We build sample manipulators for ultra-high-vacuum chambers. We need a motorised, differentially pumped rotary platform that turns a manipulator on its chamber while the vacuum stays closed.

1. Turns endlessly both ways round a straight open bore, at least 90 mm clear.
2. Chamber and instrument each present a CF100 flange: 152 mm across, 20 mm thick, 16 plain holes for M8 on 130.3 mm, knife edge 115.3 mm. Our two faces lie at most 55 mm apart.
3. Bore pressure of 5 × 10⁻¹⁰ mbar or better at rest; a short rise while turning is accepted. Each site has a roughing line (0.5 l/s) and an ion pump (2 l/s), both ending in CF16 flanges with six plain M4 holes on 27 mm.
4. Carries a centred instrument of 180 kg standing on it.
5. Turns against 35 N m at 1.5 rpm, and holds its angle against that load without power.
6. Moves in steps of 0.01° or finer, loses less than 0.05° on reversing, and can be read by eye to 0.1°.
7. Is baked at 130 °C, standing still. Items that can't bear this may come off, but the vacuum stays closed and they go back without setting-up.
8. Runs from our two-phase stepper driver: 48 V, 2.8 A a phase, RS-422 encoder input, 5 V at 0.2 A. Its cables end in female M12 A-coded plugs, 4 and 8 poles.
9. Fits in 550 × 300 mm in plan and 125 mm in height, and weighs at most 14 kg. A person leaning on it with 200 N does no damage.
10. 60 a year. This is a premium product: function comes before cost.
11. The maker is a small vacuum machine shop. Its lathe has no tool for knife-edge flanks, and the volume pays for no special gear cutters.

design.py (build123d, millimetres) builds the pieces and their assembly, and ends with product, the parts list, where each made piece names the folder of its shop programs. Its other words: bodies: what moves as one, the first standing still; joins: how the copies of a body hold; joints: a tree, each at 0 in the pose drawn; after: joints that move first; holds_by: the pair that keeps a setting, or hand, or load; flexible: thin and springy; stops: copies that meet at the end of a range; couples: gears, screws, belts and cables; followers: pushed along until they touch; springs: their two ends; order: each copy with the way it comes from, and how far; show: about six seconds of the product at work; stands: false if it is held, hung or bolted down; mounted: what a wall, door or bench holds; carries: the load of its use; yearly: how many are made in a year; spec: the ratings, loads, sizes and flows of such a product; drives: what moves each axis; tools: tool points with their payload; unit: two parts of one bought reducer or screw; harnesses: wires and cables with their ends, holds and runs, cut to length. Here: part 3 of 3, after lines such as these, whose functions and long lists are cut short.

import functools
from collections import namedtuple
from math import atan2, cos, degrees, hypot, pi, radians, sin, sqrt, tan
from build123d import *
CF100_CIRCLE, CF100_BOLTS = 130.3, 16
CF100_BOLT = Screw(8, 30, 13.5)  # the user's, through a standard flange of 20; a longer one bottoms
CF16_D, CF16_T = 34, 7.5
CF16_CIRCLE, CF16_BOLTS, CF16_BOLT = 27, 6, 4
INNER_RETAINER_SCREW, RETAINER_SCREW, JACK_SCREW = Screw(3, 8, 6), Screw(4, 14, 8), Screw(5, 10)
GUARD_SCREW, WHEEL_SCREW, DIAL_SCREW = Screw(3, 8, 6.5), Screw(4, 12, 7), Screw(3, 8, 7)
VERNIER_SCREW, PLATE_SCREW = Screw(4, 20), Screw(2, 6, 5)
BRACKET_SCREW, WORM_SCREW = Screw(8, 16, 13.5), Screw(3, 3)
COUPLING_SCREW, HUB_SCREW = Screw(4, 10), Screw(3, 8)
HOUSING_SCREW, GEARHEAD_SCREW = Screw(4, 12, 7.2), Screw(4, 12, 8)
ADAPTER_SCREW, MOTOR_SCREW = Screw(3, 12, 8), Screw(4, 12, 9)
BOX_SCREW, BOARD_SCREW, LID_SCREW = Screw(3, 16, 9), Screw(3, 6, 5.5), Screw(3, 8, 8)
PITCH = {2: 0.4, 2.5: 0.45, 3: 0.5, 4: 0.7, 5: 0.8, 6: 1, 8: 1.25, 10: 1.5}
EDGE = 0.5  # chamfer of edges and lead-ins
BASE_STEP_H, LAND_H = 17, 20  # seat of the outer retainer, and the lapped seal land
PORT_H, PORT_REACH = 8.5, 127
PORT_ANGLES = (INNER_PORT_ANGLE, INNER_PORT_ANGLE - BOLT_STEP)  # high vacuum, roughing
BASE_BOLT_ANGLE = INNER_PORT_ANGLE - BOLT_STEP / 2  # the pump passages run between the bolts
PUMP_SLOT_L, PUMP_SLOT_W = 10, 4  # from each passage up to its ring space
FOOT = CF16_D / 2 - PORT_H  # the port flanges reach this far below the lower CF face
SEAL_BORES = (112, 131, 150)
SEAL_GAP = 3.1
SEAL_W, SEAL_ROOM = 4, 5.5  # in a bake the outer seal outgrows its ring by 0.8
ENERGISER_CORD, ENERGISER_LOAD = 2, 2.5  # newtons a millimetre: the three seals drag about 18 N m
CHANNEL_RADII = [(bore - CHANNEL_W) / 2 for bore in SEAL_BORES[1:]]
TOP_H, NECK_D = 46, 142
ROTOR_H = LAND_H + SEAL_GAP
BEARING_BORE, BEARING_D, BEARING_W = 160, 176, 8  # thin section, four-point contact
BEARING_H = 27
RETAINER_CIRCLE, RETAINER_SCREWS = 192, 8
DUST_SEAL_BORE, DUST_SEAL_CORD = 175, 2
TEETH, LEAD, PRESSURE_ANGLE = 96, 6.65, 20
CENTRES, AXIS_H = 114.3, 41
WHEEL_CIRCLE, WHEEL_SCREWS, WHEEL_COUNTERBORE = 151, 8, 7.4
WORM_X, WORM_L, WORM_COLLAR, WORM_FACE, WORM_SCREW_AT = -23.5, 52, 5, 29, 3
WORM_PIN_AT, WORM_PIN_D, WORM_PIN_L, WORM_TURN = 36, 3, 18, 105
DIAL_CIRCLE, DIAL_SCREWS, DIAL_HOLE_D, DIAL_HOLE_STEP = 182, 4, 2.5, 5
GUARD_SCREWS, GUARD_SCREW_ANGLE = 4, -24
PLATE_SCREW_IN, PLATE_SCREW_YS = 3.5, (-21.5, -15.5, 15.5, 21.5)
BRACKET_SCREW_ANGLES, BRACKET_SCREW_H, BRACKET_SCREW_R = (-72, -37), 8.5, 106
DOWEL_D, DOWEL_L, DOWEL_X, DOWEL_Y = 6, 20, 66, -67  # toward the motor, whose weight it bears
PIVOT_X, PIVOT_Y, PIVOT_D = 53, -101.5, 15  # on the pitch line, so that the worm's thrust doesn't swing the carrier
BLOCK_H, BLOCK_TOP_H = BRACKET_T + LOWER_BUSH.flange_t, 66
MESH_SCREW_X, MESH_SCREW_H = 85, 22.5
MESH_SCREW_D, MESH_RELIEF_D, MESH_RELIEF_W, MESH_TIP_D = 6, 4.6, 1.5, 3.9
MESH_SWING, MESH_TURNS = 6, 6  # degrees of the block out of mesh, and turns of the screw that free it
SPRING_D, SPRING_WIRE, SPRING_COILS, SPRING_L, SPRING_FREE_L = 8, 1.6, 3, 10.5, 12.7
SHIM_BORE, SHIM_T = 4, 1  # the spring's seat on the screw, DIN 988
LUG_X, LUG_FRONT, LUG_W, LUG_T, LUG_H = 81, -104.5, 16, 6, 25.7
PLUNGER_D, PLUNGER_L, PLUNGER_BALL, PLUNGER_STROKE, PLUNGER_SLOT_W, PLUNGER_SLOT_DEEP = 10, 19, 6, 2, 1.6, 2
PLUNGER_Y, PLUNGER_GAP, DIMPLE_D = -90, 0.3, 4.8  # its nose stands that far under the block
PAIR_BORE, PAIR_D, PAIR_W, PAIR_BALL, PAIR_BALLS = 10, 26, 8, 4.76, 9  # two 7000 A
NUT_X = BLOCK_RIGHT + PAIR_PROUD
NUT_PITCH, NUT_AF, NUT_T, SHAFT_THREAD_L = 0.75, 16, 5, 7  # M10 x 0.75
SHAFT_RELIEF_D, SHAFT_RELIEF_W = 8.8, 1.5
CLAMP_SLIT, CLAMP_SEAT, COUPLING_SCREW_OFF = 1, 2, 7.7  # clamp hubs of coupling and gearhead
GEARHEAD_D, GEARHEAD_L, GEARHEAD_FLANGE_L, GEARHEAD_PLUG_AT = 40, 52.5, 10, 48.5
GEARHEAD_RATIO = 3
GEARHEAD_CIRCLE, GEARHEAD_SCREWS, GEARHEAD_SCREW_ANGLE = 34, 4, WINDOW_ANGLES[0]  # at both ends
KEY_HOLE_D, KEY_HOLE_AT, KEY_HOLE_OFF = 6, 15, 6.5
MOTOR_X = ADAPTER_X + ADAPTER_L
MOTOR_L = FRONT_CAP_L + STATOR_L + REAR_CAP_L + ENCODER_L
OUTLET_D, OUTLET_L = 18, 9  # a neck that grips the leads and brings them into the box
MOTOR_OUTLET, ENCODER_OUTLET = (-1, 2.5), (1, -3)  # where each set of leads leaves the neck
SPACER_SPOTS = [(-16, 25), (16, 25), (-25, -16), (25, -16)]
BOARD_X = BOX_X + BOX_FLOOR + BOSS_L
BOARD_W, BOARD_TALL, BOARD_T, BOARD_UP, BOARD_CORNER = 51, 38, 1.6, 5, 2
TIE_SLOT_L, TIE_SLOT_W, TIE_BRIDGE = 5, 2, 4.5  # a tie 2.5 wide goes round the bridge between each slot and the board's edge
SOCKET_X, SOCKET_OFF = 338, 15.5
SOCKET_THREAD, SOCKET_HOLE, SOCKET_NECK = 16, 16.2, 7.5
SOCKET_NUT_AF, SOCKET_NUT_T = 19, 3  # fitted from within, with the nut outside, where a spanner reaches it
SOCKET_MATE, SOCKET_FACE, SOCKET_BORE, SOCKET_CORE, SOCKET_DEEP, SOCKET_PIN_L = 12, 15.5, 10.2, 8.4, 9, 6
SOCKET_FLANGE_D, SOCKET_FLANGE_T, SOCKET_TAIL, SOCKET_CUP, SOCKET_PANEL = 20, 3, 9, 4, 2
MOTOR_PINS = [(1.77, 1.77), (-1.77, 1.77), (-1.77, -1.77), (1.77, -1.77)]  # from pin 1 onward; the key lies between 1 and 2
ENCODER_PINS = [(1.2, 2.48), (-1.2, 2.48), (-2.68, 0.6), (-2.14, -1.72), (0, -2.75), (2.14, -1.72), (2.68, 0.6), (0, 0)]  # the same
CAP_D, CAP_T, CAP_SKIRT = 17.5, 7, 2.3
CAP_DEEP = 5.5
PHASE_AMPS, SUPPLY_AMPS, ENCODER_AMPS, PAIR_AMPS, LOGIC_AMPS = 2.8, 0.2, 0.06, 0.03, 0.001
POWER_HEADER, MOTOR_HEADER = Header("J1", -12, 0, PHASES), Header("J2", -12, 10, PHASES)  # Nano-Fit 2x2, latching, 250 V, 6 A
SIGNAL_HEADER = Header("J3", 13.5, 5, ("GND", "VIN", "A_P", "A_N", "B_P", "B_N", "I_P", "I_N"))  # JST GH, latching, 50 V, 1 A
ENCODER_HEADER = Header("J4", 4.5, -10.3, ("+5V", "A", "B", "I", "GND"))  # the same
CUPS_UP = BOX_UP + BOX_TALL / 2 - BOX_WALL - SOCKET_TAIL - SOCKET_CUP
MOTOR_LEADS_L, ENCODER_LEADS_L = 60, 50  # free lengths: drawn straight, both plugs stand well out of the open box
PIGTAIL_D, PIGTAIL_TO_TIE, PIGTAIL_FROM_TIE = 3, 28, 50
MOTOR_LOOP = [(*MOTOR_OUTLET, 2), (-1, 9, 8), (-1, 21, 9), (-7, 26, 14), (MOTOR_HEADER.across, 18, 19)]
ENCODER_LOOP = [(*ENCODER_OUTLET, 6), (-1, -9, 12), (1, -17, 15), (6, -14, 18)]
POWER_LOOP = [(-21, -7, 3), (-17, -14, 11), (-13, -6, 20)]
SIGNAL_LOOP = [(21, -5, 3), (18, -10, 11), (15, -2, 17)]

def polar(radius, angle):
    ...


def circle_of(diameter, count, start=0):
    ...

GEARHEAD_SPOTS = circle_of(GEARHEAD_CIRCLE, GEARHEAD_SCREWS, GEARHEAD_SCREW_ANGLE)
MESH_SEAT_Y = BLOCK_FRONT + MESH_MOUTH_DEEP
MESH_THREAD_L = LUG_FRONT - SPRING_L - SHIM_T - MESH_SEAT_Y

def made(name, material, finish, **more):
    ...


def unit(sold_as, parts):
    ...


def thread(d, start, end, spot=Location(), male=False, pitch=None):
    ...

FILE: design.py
def socket_unit(name, sold_as):
    return unit(sold_as, {
        f"{name} shell": ("brass, nickel plated", "black paint", 17.1, thread(SOCKET_THREAD, 0, SOCKET_NECK, male=True, pitch=1.5),
                          thread(SOCKET_MATE, SOCKET_NECK, SOCKET_FACE, male=True, pitch=1)),
        f"{name} insert": ("pa66", "black plastic", 2),
        f"{name} contacts": ("brass, gold plated", "gold", 1),
        f"{name} nut": ("brass, nickel plated", "black paint", 2.8, thread(SOCKET_THREAD, SOCKET_PANEL, SOCKET_PANEL + SOCKET_NUT_T, pitch=1.5))})


def seal_unit(stage, bore):
    sold_as = f"spring-energised face seal {bore} x {bore + 2 * SEAL_W} x {SEAL_GAP}, PTFE with 15% graphite, {ENERGISER_LOAD} N/mm"
    parts = unit(sold_as, {f"{stage} seal": ("PTFE, graphite-filled", "dark grey plastic", round(0.05 * bore, 1)),
                           f"{stage} energiser": ("stainless spring steel 301", STEEL, 1.5)})
    return {name: part | {"flexible": True} for name, part in parts.items()}


def copies(name, count):
    return [f"{name}-{k + 1}" for k in range(count)]


def put(names, way, travel):
    return {"put": [names] if isinstance(names, str) else names, "from": way, "travel": travel}


def through_windows(name, along):
    return [{"put": [screw], "path": [[along, 0, 0], [0, spot.position.X, spot.position.Y]]}
            for screw, spot in zip(copies(name, GEARHEAD_SCREWS), GEARHEAD_SPOTS)]


def outward(angle):
    return [*polar(1, angle), 0]


def at_radius(radius, angle, height):
    return [*polar(radius, angle), FOOT + height]


def by_axis(x, across=0, up=0):
    """A place in the turned motor and box: up points inward, across points down."""
    return [x, up - CENTRES, FOOT + AXIS_H - across]


def on_mesh_screw(y):
    return [MESH_SCREW_X, y, FOOT + MESH_SCREW_H]


def over_board(across, up, height):
    return by_axis(BOARD_X + BOARD_T + height, across, up)


def plug(header, key=None):
    """A crimp housing, pushed on from the lid's side once the board is screwed down."""
    return {"board": "Junction board-1", "ref": header.ref, "after": "Board screw-1", **({"keyed": key} if key else {})}


def wires(start, header, size, colours, amps):
    return [[net, f"{start}.{pin}", f"plug.{pin}", f"{size} {colour}", current]
            for pin, (net, colour, current) in enumerate(zip(header.nets, colours, amps), 1)]


def run_to_plug(start, loop):
    return {"via": [*start, *[over_board(*point) for point in loop], "plug"], "cover": "twisted"}


def leads(name, outlet, header, length, loop, *conductors, key=None):
    """They come with the motor, are cut and crimped on the bench, rise clear through the board's window and loop over to their header."""
    return {"name": f"{name} leads", "after": "@gear motor",
            "ends": {"neck": {"on": "Motor encoder-1", "by": "lead", "at": by_axis(MOTOR_X + MOTOR_L + OUTLET_L, *outlet), "out": RIGHT},
                     "plug": plug(header, key)},
            "runs": [run_to_plug(["neck", length], loop)],
            "wires": wires("neck", header, *conductors)}


def pigtail(name, side, pins, header, loop, *conductors, key=None):
    """Twisted pairs, soldered and sleeved at the socket's cups on the bench. A tie on the board's edge keeps any pull off the solder."""
    cups = {str(pin): by_axis(SOCKET_X + x, side * SOCKET_OFF + y, CUPS_UP) for pin, (x, y) in enumerate(pins, 1)}
    tie = over_board(side * (BOARD_W - TIE_BRIDGE) / 2, BOARD_UP, PIGTAIL_D / 2)
    return {"name": f"{name} pigtail", "after": f"{name} socket nut-1",
            "ends": {"socket": {"on": f"{name} socket contacts-1", "by": "solder", "at": by_axis(SOCKET_X, side * SOCKET_OFF, CUPS_UP),
                                "out": FRONT, "pins": cups},
                     "plug": plug(header, key)},
            "holds": {"tie": {"tie": "Junction board-1", "at": tie, "along": FRONT, "after": "Board screw-1"}},
            "runs": [run_to_plug(["socket", PIGTAIL_TO_TIE, "tie", PIGTAIL_FROM_TIE], loop)],
            "wires": wires("socket", header, *conductors)}


ABOVE, BELOW, LEFT, RIGHT, FRONT, BACK = [0, 0, 1], [0, 0, -1], [-1, 0, 0], [1, 0, 0], [0, -1, 0], [0, 1, 0]
VACUUM_STEEL, ALLOY, SHEET = "stainless steel 304L", "aluminium 6061-T6", "aluminium 5052-H32"
SHAFT_STEEL = "stainless steel 17-4PH"  # bar sold aged to H1150: it yields at 725 MPa
STEEL, ANODISED, BLACK = "stainless steel", "anodised aluminium", "black anodised"
STAGES = ("Inner", "Middle", "Outer")
CENTRING_RINGS = ["Bore liner-1", *[f"{stage} centring ring-1" for stage in STAGES]]
RING_PINS = copies("Ring pin", 2 * len(CENTRING_RINGS))
MAIN_BEARING = ["Main bearing outer ring-1", "Main bearing balls-1", "Main bearing inner ring-1"]
PIVOT_BUSHES = ["Lower pivot bush-1", "Upper pivot bush-1"]
PLUNGER = ["Ball plunger body-1", "Ball plunger ball-1"]
GEARHEAD_CASE = ["Gearhead flange-1", "Gearhead case-1"]
MOTOR_CASE = ["Motor front cap-1", "Motor stator-1", "Motor rear cap-1", "Motor encoder-1"]
POWER_SOCKET, SIGNAL_SOCKET = ([f"{name} socket {part}-1" for part in ("shell", "insert", "contacts")] for name in ("Power", "Signal"))
SOCKET_NUTS = ["Power socket nut-1", "Signal socket nut-1"]
SCREWS = {
    "ISO4762": {"Outer retainer screw": RETAINER_SCREW, "Wheel screw": WHEEL_SCREW, "Vernier block screw": VERNIER_SCREW,
                "Bracket screw": BRACKET_SCREW, "Housing screw": HOUSING_SCREW, "Gearhead screw": GEARHEAD_SCREW,
                "Hub screw": HUB_SCREW, "Adapter screw": ADAPTER_SCREW, "Motor screw": MOTOR_SCREW, "Box screw": BOX_SCREW},
    "ISO10642": {"Inner retainer screw": INNER_RETAINER_SCREW, "Guard screw": GUARD_SCREW,
                 "Vernier plate screw": PLATE_SCREW},
    "ISO7380": {"Dial screw": DIAL_SCREW, "Board screw": BOARD_SCREW, "Lid screw": LID_SCREW},
    "ISO4026": {"Jacking screw": JACK_SCREW, "Worm set screw": WORM_SCREW}}
FASTENERS = {
    **{name: f"{standard} M{screw.d:g}x{screw.length}" for standard, screws in SCREWS.items() for name, screw in screws.items()},
    "Bracket dowel": f"ISO2338 {DOWEL_D}x{DOWEL_L}", "Lock nut": f"ISO4035 M{PAIR_BORE}x{NUT_PITCH}", "Spacer washer": f"ISO7089 M{BOX_SCREW.d}"}

product = {
    "name": "Differentially pumped rotary platform CF100 with stepper drive",
    "yearly": 60,
    "pieces": {
        **made("Base", VACUUM_STEEL, STEEL,
               threads=[thread(CF100_BOLT.d, 0, CF100_BOLT.tapped, spot) for spot in circle_of(CF100_CIRCLE, CF100_BOLTS, BASE_BOLT_ANGLE)]),
        **made("Port tube", VACUUM_STEEL, STEEL),
        **made("Port flange", VACUUM_STEEL, STEEL, threads=[thread(CF16_BOLT, CF16_T, 0, spot) for spot in circle_of(CF16_CIRCLE, CF16_BOLTS)]),
        **made("Rotor", VACUUM_STEEL, STEEL,
               threads=[thread(CF100_BOLT.d, TOP_H - ROTOR_H, TOP_H - ROTOR_H - CF100_BOLT.tapped, spot)
                        for spot in circle_of(CF100_CIRCLE, CF100_BOLTS)]),
        **made("Bore liner", ALLOY, "aluminium"),
        **made("Inner centring ring", ALLOY, "aluminium"),
        **made("Middle centring ring", ALLOY, "aluminium"),
        **made("Outer centring ring", ALLOY, "aluminium"),
        **made("Bearing spacer", "stainless steel 304", STEEL),
        **made("Inner retainer", "stainless steel 304", STEEL),
        **made("Outer retainer", "stainless steel 304", STEEL),
        **made("Guard ring", ALLOY, ANODISED),
        **made("Worm wheel", "bronze CuAl10", "#d9a832 bronze"),  # bare: aluminium bronze is golden
        **made("Dial", SHEET, ANODISED),
        **made("Vernier block", ALLOY, ANODISED),
        **made("Vernier plate", SHEET, ANODISED),
        **made("Drive bracket", ALLOY, ANODISED),
        **made("Pivot post", SHAFT_STEEL, STEEL),
        **made("Lower pivot bush", "brass C360", "brass"),
        **made("Upper pivot bush", "brass C360", "brass"),
        **made("Worm block", ALLOY, ANODISED),
        **made("Worm", "nitriding steel 31CrMoV9", "polished steel"),
        **made("Worm shaft", SHAFT_STEEL, STEEL,
               threads=[thread(PAIR_BORE, NUT_X - WORM_X + SHAFT_RELIEF_W / 2, NUT_X - WORM_X + SHAFT_THREAD_L, male=True, pitch=NUT_PITCH)]),
        **made("Mesh screw", "stainless steel 303", STEEL, threads=[thread(MESH_SCREW_D, -MESH_RELIEF_W, -MESH_THREAD_L, male=True)]),
        **made("Mesh spring", "spring steel", "blackened steel"),
        **made("Coupling housing", ALLOY, ANODISED),
        **made("Motor adapter", ALLOY, "aluminium"),
        **made("Connection box", ALLOY, BLACK),
        **made("Box lid", SHEET, BLACK),
        **made("Junction board", "FR4", "green plastic"),
        **{name: {"bought": size, "material": STEEL, "finish": STEEL} for name, size in FASTENERS.items()},
        **{name: part for stage, bore in zip(STAGES, SEAL_BORES) for name, part in seal_unit(stage, bore).items()},
        "Ring pin": {"bought": "slotted spring pin ISO 8752 2 x 5, stainless", "material": STEEL, "finish": STEEL, "grams": 0.07, "flexible": True},
        "Worm pin": {"bought": "slotted spring pin ISO 8752 3 x 18, heavy duty, 6.32 kN", "material": "spring steel",
                     "finish": "blackened steel", "grams": 0.6, "flexible": True},
        "Dust seal": {"bought": f"ORING {DUST_SEAL_BORE}x{DUST_SEAL_CORD}", "material": "rubber FKM"},
        "Circlip": {"bought": "shaft circlip DIN 471 15 x 1, groove 14.3 x 1.1", "material": "stainless spring steel", "finish": STEEL,
                    "grams": 0.7, "flexible": True},
        "Spring seat": {"bought": f"shim ring {SHIM_BORE} x {SPRING_D} x {SHIM_T}, steel, DIN 988", "material": "steel", "finish": "ground steel",
                        "grams": 0.3},
        "Coupling": {"bought": "stainless slit coupling with clamp hubs 25 x 30, bores 8 and 10, 7 N m", "material": STEEL, "finish": STEEL, "grams": 82},
        "Box spacer": {"bought": "aluminium round spacer M3 x 5, plain, outside 6", "material": "aluminium", "finish": BLACK, "grams": 0.3},
        "Socket cap": {"bought": "M12 dust cap with strap", "material": "pa66", "finish": "black plastic", "grams": 2.3,
                       "threads": [thread(SOCKET_MATE, -CAP_SKIRT, CAP_DEEP, pitch=1)]},
        **unit("ball plunger M10 x 19, slot, steel, 20 to 40 N", {
            "Ball plunger body": ("mild steel", "blackened steel", 8.9, thread(PLUNGER_D, -PLUNGER_L, 0, male=True)),
            "Ball plunger ball": ("hardened steel", "ground steel", 0.9)}),

        **unit("needle roller bearing NA 4901 2RS, 12 x 24 x 14, C0 8.3 kN", {
            "Needle bearing outer ring": ("bearing steel", "ground steel", 20),
            "Needle bearing inner ring": ("bearing steel", "ground steel", 9)}),
        **unit("angular contact bearing 7000 A, 10 x 26 x 8, 30 deg, sealed, matched for preload, C0 2.6 kN", {
            "Thrust bearing outer ring": ("bearing steel", "ground steel", 10),
            "Thrust bearing inner ring": ("bearing steel", "ground steel", 9)}),
        **unit("thin section bearing 160 x 176 x 8, four-point, 14 kN, C3, stabilised to 200 C, PFPE grease", {
            "Main bearing outer ring": ("bearing steel", "ground steel", 82),
            "Main bearing inner ring": ("bearing steel", "ground steel", 78),
            "Main bearing balls": ("steel balls in a brass cage", "brass", 30)}),
        **unit(f"planetary gearbox {GEARHEAD_D} round, ratio {GEARHEAD_RATIO}, 11 N m", {
            "Gearhead flange": ("aluminium", "polished aluminium", 40,
                                *[thread(GEARHEAD_SCREW.d, 0, GEARHEAD_SCREW.tapped, spot) for spot in GEARHEAD_SPOTS]),
            "Gearhead case": ("steel", "black paint", 250,
                              *[thread(ADAPTER_SCREW.d, GEARHEAD_L, GEARHEAD_L - ADAPTER_SCREW.tapped, spot) for spot in GEARHEAD_SPOTS]),
            "Gearhead output": ("steel", "ground steel", 35),
            "Gearhead input": ("steel", "blackened steel", 55, {"male": False, "d": HUB_SCREW.d, "pitch": PITCH[HUB_SCREW.d],
                               "from": [KEY_HOLE_OFF, -CLAMP_SLIT / 2, GEARHEAD_L + KEY_HOLE_AT],
                               "to": [KEY_HOLE_OFF, -HUB_SCREW.length, GEARHEAD_L + KEY_HOLE_AT]})}),
        **unit("NEMA 23 stepper motor 56 x 76 with encoder, D shaft 8, 1.9 N m, 48 V, 2.8 A, 17 W", {
            "Motor front cap": ("die-cast aluminium", "aluminium", 65),
            "Motor stator": ("laminated steel", "black paint", 915),
            "Motor rear cap": ("die-cast aluminium", "aluminium", 60),
            "Motor encoder": ("die-cast aluminium", "black paint", 60,
                              *[thread(BOX_SCREW.d, MOTOR_L, MOTOR_L - BOX_SCREW.tapped, Location(spot)) for spot in SPACER_SPOTS]),
            "Motor shaft": ("stainless steel 303", "ground steel", 13)}),
        **socket_unit("Power socket", "circular connector M12 A, male, 4 pins, panel, rear mount, 250 V, 4 A"),
        **socket_unit("Signal socket", "circular connector M12 A, male, 8 pins, panel, rear mount, 30 V, 2 A"),
    },
    "bodies": {
        "frame": ["Base-1"],
        "rotor": ["Rotor-1", "Main bearing inner ring-1", "Inner retainer-1", *copies("Inner retainer screw", WHEEL_SCREWS), "Dust seal-1",
                  "Worm wheel-1", *copies("Wheel screw", WHEEL_SCREWS), "Dial-1", *copies("Dial screw", DIAL_SCREWS)],
        "carrier": ["Worm block-1", *PIVOT_BUSHES, "Needle bearing outer ring-1", *copies("Thrust bearing outer ring", 2),
                    "Coupling housing-1", *GEARHEAD_CASE, "Motor adapter-1", *MOTOR_CASE, "Connection box-1", "Junction board-1", "Box lid-1",
                    *POWER_SOCKET, *SIGNAL_SOCKET, *SOCKET_NUTS, *copies("Socket cap", 2),
                    *[copy for name in ("Housing screw", "Gearhead screw", "Adapter screw", "Motor screw", "Spacer washer", "Box spacer",
                                        "Box screw", "Board screw", "Lid screw") for copy in copies(name, 4)]],
        "worm": ["Worm-1", "Worm shaft-1", "Worm pin-1", "Worm set screw-1", "Needle bearing inner ring-1", *copies("Thrust bearing inner ring", 2),
                 "Lock nut-1", "Coupling-1", "Gearhead output-1"],
        "motor rotor": ["Motor shaft-1", "Gearhead input-1", "Hub screw-1"],
        "mesh screw": ["Mesh screw-1", "Spring seat-1"],
        "detent ball": ["Ball plunger ball-1"],
    },
    "joins": [
        *[[f"Port tube-{k}", other, "weld"] for k in (1, 2) for other in (f"Port flange-{k}", "Base-1")],  # TIG: inside at the flange, outside at the base
        *[[pin, other, "press"] for k, pin in enumerate(RING_PINS) for other in ("Base-1", CENTRING_RINGS[k // 2])],
        ["Bracket dowel-1", "Base-1", "press"],
        ["Pivot post-1", "Drive bracket-1", "press"],
        ["Needle bearing outer ring-1", "Worm block-1", "press"],
        *[[bush, "Worm block-1", "press"] for bush in PIVOT_BUSHES],
        ["Worm pin-1", "Worm shaft-1", "press"],
        ["Worm pin-1", "Worm-1", "press"],
        ["Lock nut-1", "Worm shaft-1", "glue"],  # thread locker for 180 C, since the worm reverses
        ["Worm set screw-1", "Worm-1", "glue"],  # the same
        ["Ball plunger body-1", "Drive bracket-1", "glue"],  # the same
        *[[insert, shell, "press"] for shell, insert, _ in (POWER_SOCKET, SIGNAL_SOCKET)],
        ["Coupling-1", "Worm shaft-1", "clamp"],
        ["Coupling-1", "Gearhead output-1", "clamp"],
        ["Gearhead input-1", "Motor shaft-1", "clamp"],
    ],
    "joints": [
        {"name": "rotation", "type": "hinge", "on": "frame", "moves": "rotor", "at": [0, 0, FOOT + BEARING_H + BEARING_W / 2], "axis": ABOVE},
        {"name": "mesh", "type": "hinge", "on": "frame", "moves": "carrier", "at": [PIVOT_X, PIVOT_Y, FOOT + AXIS_H], "axis": ABOVE,
         "range": [0, MESH_SWING], "after": {"mesh screw": 360 * MESH_TURNS}, "holds_by": ["Ball plunger ball-1", "Worm block-1"]},
        {"name": "mesh screw", "type": "screw", "on": "carrier", "moves": "mesh screw", "at": on_mesh_screw(MESH_SEAT_Y + MESH_SCREW_D),
         "axis": FRONT, "pitch": PITCH[MESH_SCREW_D], "range": [0, 360 * MESH_TURNS]},
        {"name": "detent", "type": "slide", "on": "frame", "moves": "detent ball", "at": [MESH_SCREW_X, PLUNGER_Y, FOOT + BLOCK_H - PLUNGER_BALL / 2],
         "axis": ABOVE, "range": [-PLUNGER_GAP, PLUNGER_STROKE - PLUNGER_GAP]},
        {"name": "worm", "type": "hinge", "on": "carrier", "moves": "worm", "at": by_axis(PIVOT_X), "axis": RIGHT},
        {"name": "motor", "type": "hinge", "on": "carrier", "moves": "motor rotor", "at": by_axis(MOTOR_X), "axis": RIGHT},
    ],
    "stops": [
        {"joint": "mesh", "at": 0, "between": ["Worm-1", "Worm wheel-1"]},
        {"joint": "mesh", "at": MESH_SWING, "between": ["Worm block-1", "Drive bracket-1"]},
        {"joint": "mesh screw", "at": 0, "between": ["Mesh screw-1", "Worm block-1"]},
    ],
    "springs": [{"copy": "Mesh spring-1", "from": ["frame", on_mesh_screw(LUG_FRONT)], "to": ["mesh screw", on_mesh_screw(LUG_FRONT - SPRING_L)]}],
    "followers": [{"joint": "detent", "between": ["Ball plunger ball-1", "Worm block-1"], "toward": 1}],
    "couples": [
        # The motor drives the worm and the worm the wheel, never the reverse; with the carrier swung out, worm and wheel are uncoupled
        {"follows": "worm", "drive": "rotation", "ratio": -TEETH, "between": ["Worm-1", "Worm wheel-1"]},
        {"follows": "motor", "drive": "worm", "ratio": GEARHEAD_RATIO, "between": ["Gearhead input-1", "Gearhead output-1"], "unit": True},
    ],
    # 288 to 1: 160 full steps a degree, and 2 rpm at 576 rpm. The ratings are what is left after 23 N m of seal drag: at a friction of 0.15
    # in the mesh they take 0.67 and 0.88 N m of the motor. A jam stalls it at 5.7 N m on the worm and 2.4 kN of thrust, which all parts bear.
    "drives": [{"joint": "rotation", "by": ["Motor front cap-1", "Motor shaft-1"], "rated": 40, "peak": 60, "speed": 12, "brake": False}],
    "tools": [{"on": "Rotor-1", "at": [0, 0, FOOT + TOP_H], "payload_kg": 204}],
    "carries": [{"on": ["Rotor-1"], "newtons": 2000}],
    # Motor supply: an outside chopper driver, 48 V, 2.8 A a phase at most. Power socket, pigtail, J1, board, J2, leads, windings;
    # pins 1 and 2 are phase A and pins 3 and 4 phase B all the way.
    # Encoder supply: 5 V, 0.2 A from that driver. Signal socket (1: 0 V, 2: 5 V), pigtail, J3, fuse of 350 mA and clamp diode, J4, leads, encoder.
    # The board's line driver returns A, B and index to the driver's encoder input as RS-422 pairs, on pins 3 and 4, 5 and 6, 7 and 8.
    # Driver, controller and stop button stand apart: the lines end at the two sockets, whose shells take the cables' screens to box and motor.
    # Motor, box and sockets swing as one with the carrier, so no wire crosses a joint.
    "harnesses": [
        leads("Motor", MOTOR_OUTLET, MOTOR_HEADER, MOTOR_LEADS_L, MOTOR_LOOP,
              "AWG22", ("black", "green", "red", "blue"), [PHASE_AMPS] * 4, key="natural housing and key"),
        leads("Encoder", ENCODER_OUTLET, ENCODER_HEADER, ENCODER_LEADS_L, ENCODER_LOOP,
              "AWG26", ("red", "yellow", "green", "white", "black"), [ENCODER_AMPS, *[LOGIC_AMPS] * 3, ENCODER_AMPS]),
        pigtail("Power", -1, MOTOR_PINS, POWER_HEADER, POWER_LOOP,
                "AWG22 PTFE", ("brown", "white", "blue", "black"), [PHASE_AMPS] * 4, key="black housing and key"),
        pigtail("Signal", 1, ENCODER_PINS, SIGNAL_HEADER, SIGNAL_LOOP,
                "AWG26 PTFE", ("white", "brown", "green", "yellow", "grey", "pink", "blue", "red"), [SUPPLY_AMPS] * 2 + [PAIR_AMPS] * 6),
    ],
    "order": [
        {"put": ["Base-1"]},
        # The tubes lie under the seal land. With them welded in, the base is ground and lapped; the flanges, which stand higher, follow.
        *[put(f"{name}-{k}", outward(angle), 15) for name in ("Port tube", "Port flange") for k, angle in enumerate(PORT_ANGLES, 1)],
        put("Bracket dowel-1", FRONT, 45),
        put(CENTRING_RINGS, ABOVE, 15),
        put(RING_PINS, ABOVE, 25),
        *[put([f"{stage} seal-1", f"{stage} energiser-1"], ABOVE, 25) for stage in STAGES],
        put("Bearing spacer-1", ABOVE, 25),
        {"group": "rotor", "steps": [
            {"put": ["Rotor-1"]},
            put(MAIN_BEARING, ABOVE, 30),
            put("Inner retainer-1", ABOVE, 25),
            put(copies("Inner retainer screw", WHEEL_SCREWS), ABOVE, 25)]},
        put("@rotor", ABOVE, 25),
        put("Outer retainer-1", ABOVE, 40),
        put([*copies("Outer retainer screw", RETAINER_SCREWS), *copies("Jacking screw", 2)], ABOVE, 45),
        put("Guard ring-1", ABOVE, 40),
        put(copies("Guard screw", GUARD_SCREWS), ABOVE, 40),
        {"group": "wheel", "steps": [{"put": ["Worm wheel-1"]}, put("Dust seal-1", BELOW, 15)]},  # grease keeps the ring in its groove
        put("@wheel", ABOVE, 30),
        put(copies("Wheel screw", WHEEL_SCREWS), ABOVE, 35),
        put("Dial-1", ABOVE, 15),
        put(copies("Dial screw", DIAL_SCREWS), ABOVE, 15),
        put("Vernier block-1", RIGHT, 20),
        put(copies("Vernier block screw", 2), RIGHT, 35),
        put("Vernier plate-1", ABOVE, 15),
        put(copies("Vernier plate screw", len(PLATE_SCREW_YS)), ABOVE, 15),
        {"group": "worm carrier", "steps": [
            {"put": ["Worm block-1"]},
            put("Lower pivot bush-1", BELOW, 25),
            put("Upper pivot bush-1", ABOVE, 15),
            *[put([f"Thrust bearing outer ring-{k}", f"Thrust bearing inner ring-{k}"], RIGHT, 25) for k in (1, 2)],
            put("Worm shaft-1", LEFT, 100),
            put(["Needle bearing outer ring-1", "Needle bearing inner ring-1"], LEFT, 75),
            put("Worm-1", LEFT, 60),
            put(["Worm pin-1", "Worm set screw-1"], [0, *polar(1, WORM_TURN)], 40),
            put("Lock nut-1", RIGHT, 30),
            put("Spring seat-1", BELOW, 15),
            put("Mesh spring-1", BELOW, 15),
            put("Mesh screw-1", FRONT, 40)]},
        {"group": "worm drive", "steps": [
            {"put": ["Drive bracket-1"]},
            put("Pivot post-1", BELOW, 80),
            put(PLUNGER, BELOW, 25),
            put("@worm carrier", ABOVE, 60),
            put("Circlip-1", ABOVE, 15)]},
        put("@worm drive", FRONT, 90),
        *[put(f"Bracket screw-{k}", outward(angle), 60) for k, angle in enumerate(BRACKET_SCREW_ANGLES, 1)],
        put("Coupling housing-1", RIGHT, 35),
        *through_windows("Housing screw", 14),
        put("Coupling-1", RIGHT, 55),
        {"group": "gear motor", "steps": [
            {"put": [*GEARHEAD_CASE, "Gearhead output-1", "Gearhead input-1"]},
            put("Motor adapter-1", RIGHT, 30),
            put(copies("Adapter screw", 4), RIGHT, 40),
            put([*MOTOR_CASE, "Motor shaft-1"], RIGHT, 30),
            put(copies("Motor screw", 4), RIGHT, 120),
            put("Hub screw-1", ABOVE, 45)]},
        put("@gear motor", RIGHT, 35),
        *through_windows("Gearhead screw", -14),
        {"group": "box", "steps": [
            {"put": ["Connection box-1"]},
            *[{"put": socket,
               "path": [[0, -SOCKET_NECK - EDGE, 0], [(SOCKET_THREAD - SOCKET_MATE) / 2 - EDGE, SOCKET_NECK - SOCKET_FACE, 0], [35, 0, 0]]}
              for socket in (POWER_SOCKET, SIGNAL_SOCKET)],  # from within, each with its pigtail: no plug has to pass these holes
            put(SOCKET_NUTS, BACK, 15)]},
        put(copies("Spacer washer", 4), RIGHT, 15),  # washers and spacers hang on the box screws while the box goes on
        put(copies("Box spacer", 4), RIGHT, 15),
        put("@box", RIGHT, 15),  # the plugs of motor and encoder go through the neck's hole first; the pigtails are bent up out of the opening
        put(copies("Box screw", 4), RIGHT, 50),
        put("Junction board-1", RIGHT, 30),  # with an open tie in each slot, and those two plugs passed through its window one after the other
        put(copies("Board screw", 4), RIGHT, 30),  # then the ties are closed, the four plugs latched and the loops tucked in
        put("Box lid-1", RIGHT, 15),
        put(copies("Lid screw", 4), RIGHT, 15),
        put(copies("Socket cap", 2), BACK, 15),
    ],
    "show": [
        {"move": {"rotation": 8}, "seconds": 1.5, "steady": True},
        {"move": {"rotation": 200}, "seconds": 3},
        {"move": {"rotation": 0}, "seconds": 2},
    ],
    "stands": False,
    "mounted": ["Base-1"],
    "spec": {
        "grams": 12000,
        "mates": [["Base-1", "CF100 flange", [0, 0, FOOT], BELOW], ["Rotor-1", "CF100 flange", [0, 0, FOOT + TOP_H], ABOVE],
                  *[[f"Port flange-{k}", "CF16 flange", at_radius(PORT_REACH, angle, PORT_H), outward(angle)] for k, angle in enumerate(PORT_ANGLES, 1)]],
        "vacuum": ["Base-1", "Rotor-1", "Bore liner-1", *copies("Port tube", 2), *copies("Port flange", 2), *RING_PINS[:-2],
                   *[f"{stage} seal-1" for stage in STAGES], *[f"{stage} {part}-1" for stage in STAGES[:2] for part in ("centring ring", "energiser")]],
        "mbar": 1e-10,  # in the bore, with both ports pumped
        "bake_c": 150,  # with the carrier, from worm to box, lifted off its post
        "rpm": 2, "volts": 48, "watts": 17,
        "flows": [{"of": "vacuum", "bar": 1, "in": at_radius(space, angle, LAND_H - 1), "out": at_radius(PORT_REACH - 2, angle, PORT_H),
                   "bore": PUMP_SLOT_W} for angle, space in zip(PORT_ANGLES, CHANNEL_RADII)],
        "loads": [{"joint": "rotation", "newton_metres": 40},
                  {"on": "Rotor-1", "newtons": 3900, "way": BELOW},  # payload, and the air's pressure within the outer seal
                  {"on": "Connection box-1", "newtons": 250, "way": BELOW}],  # a hand that leans on the drive
    },
}
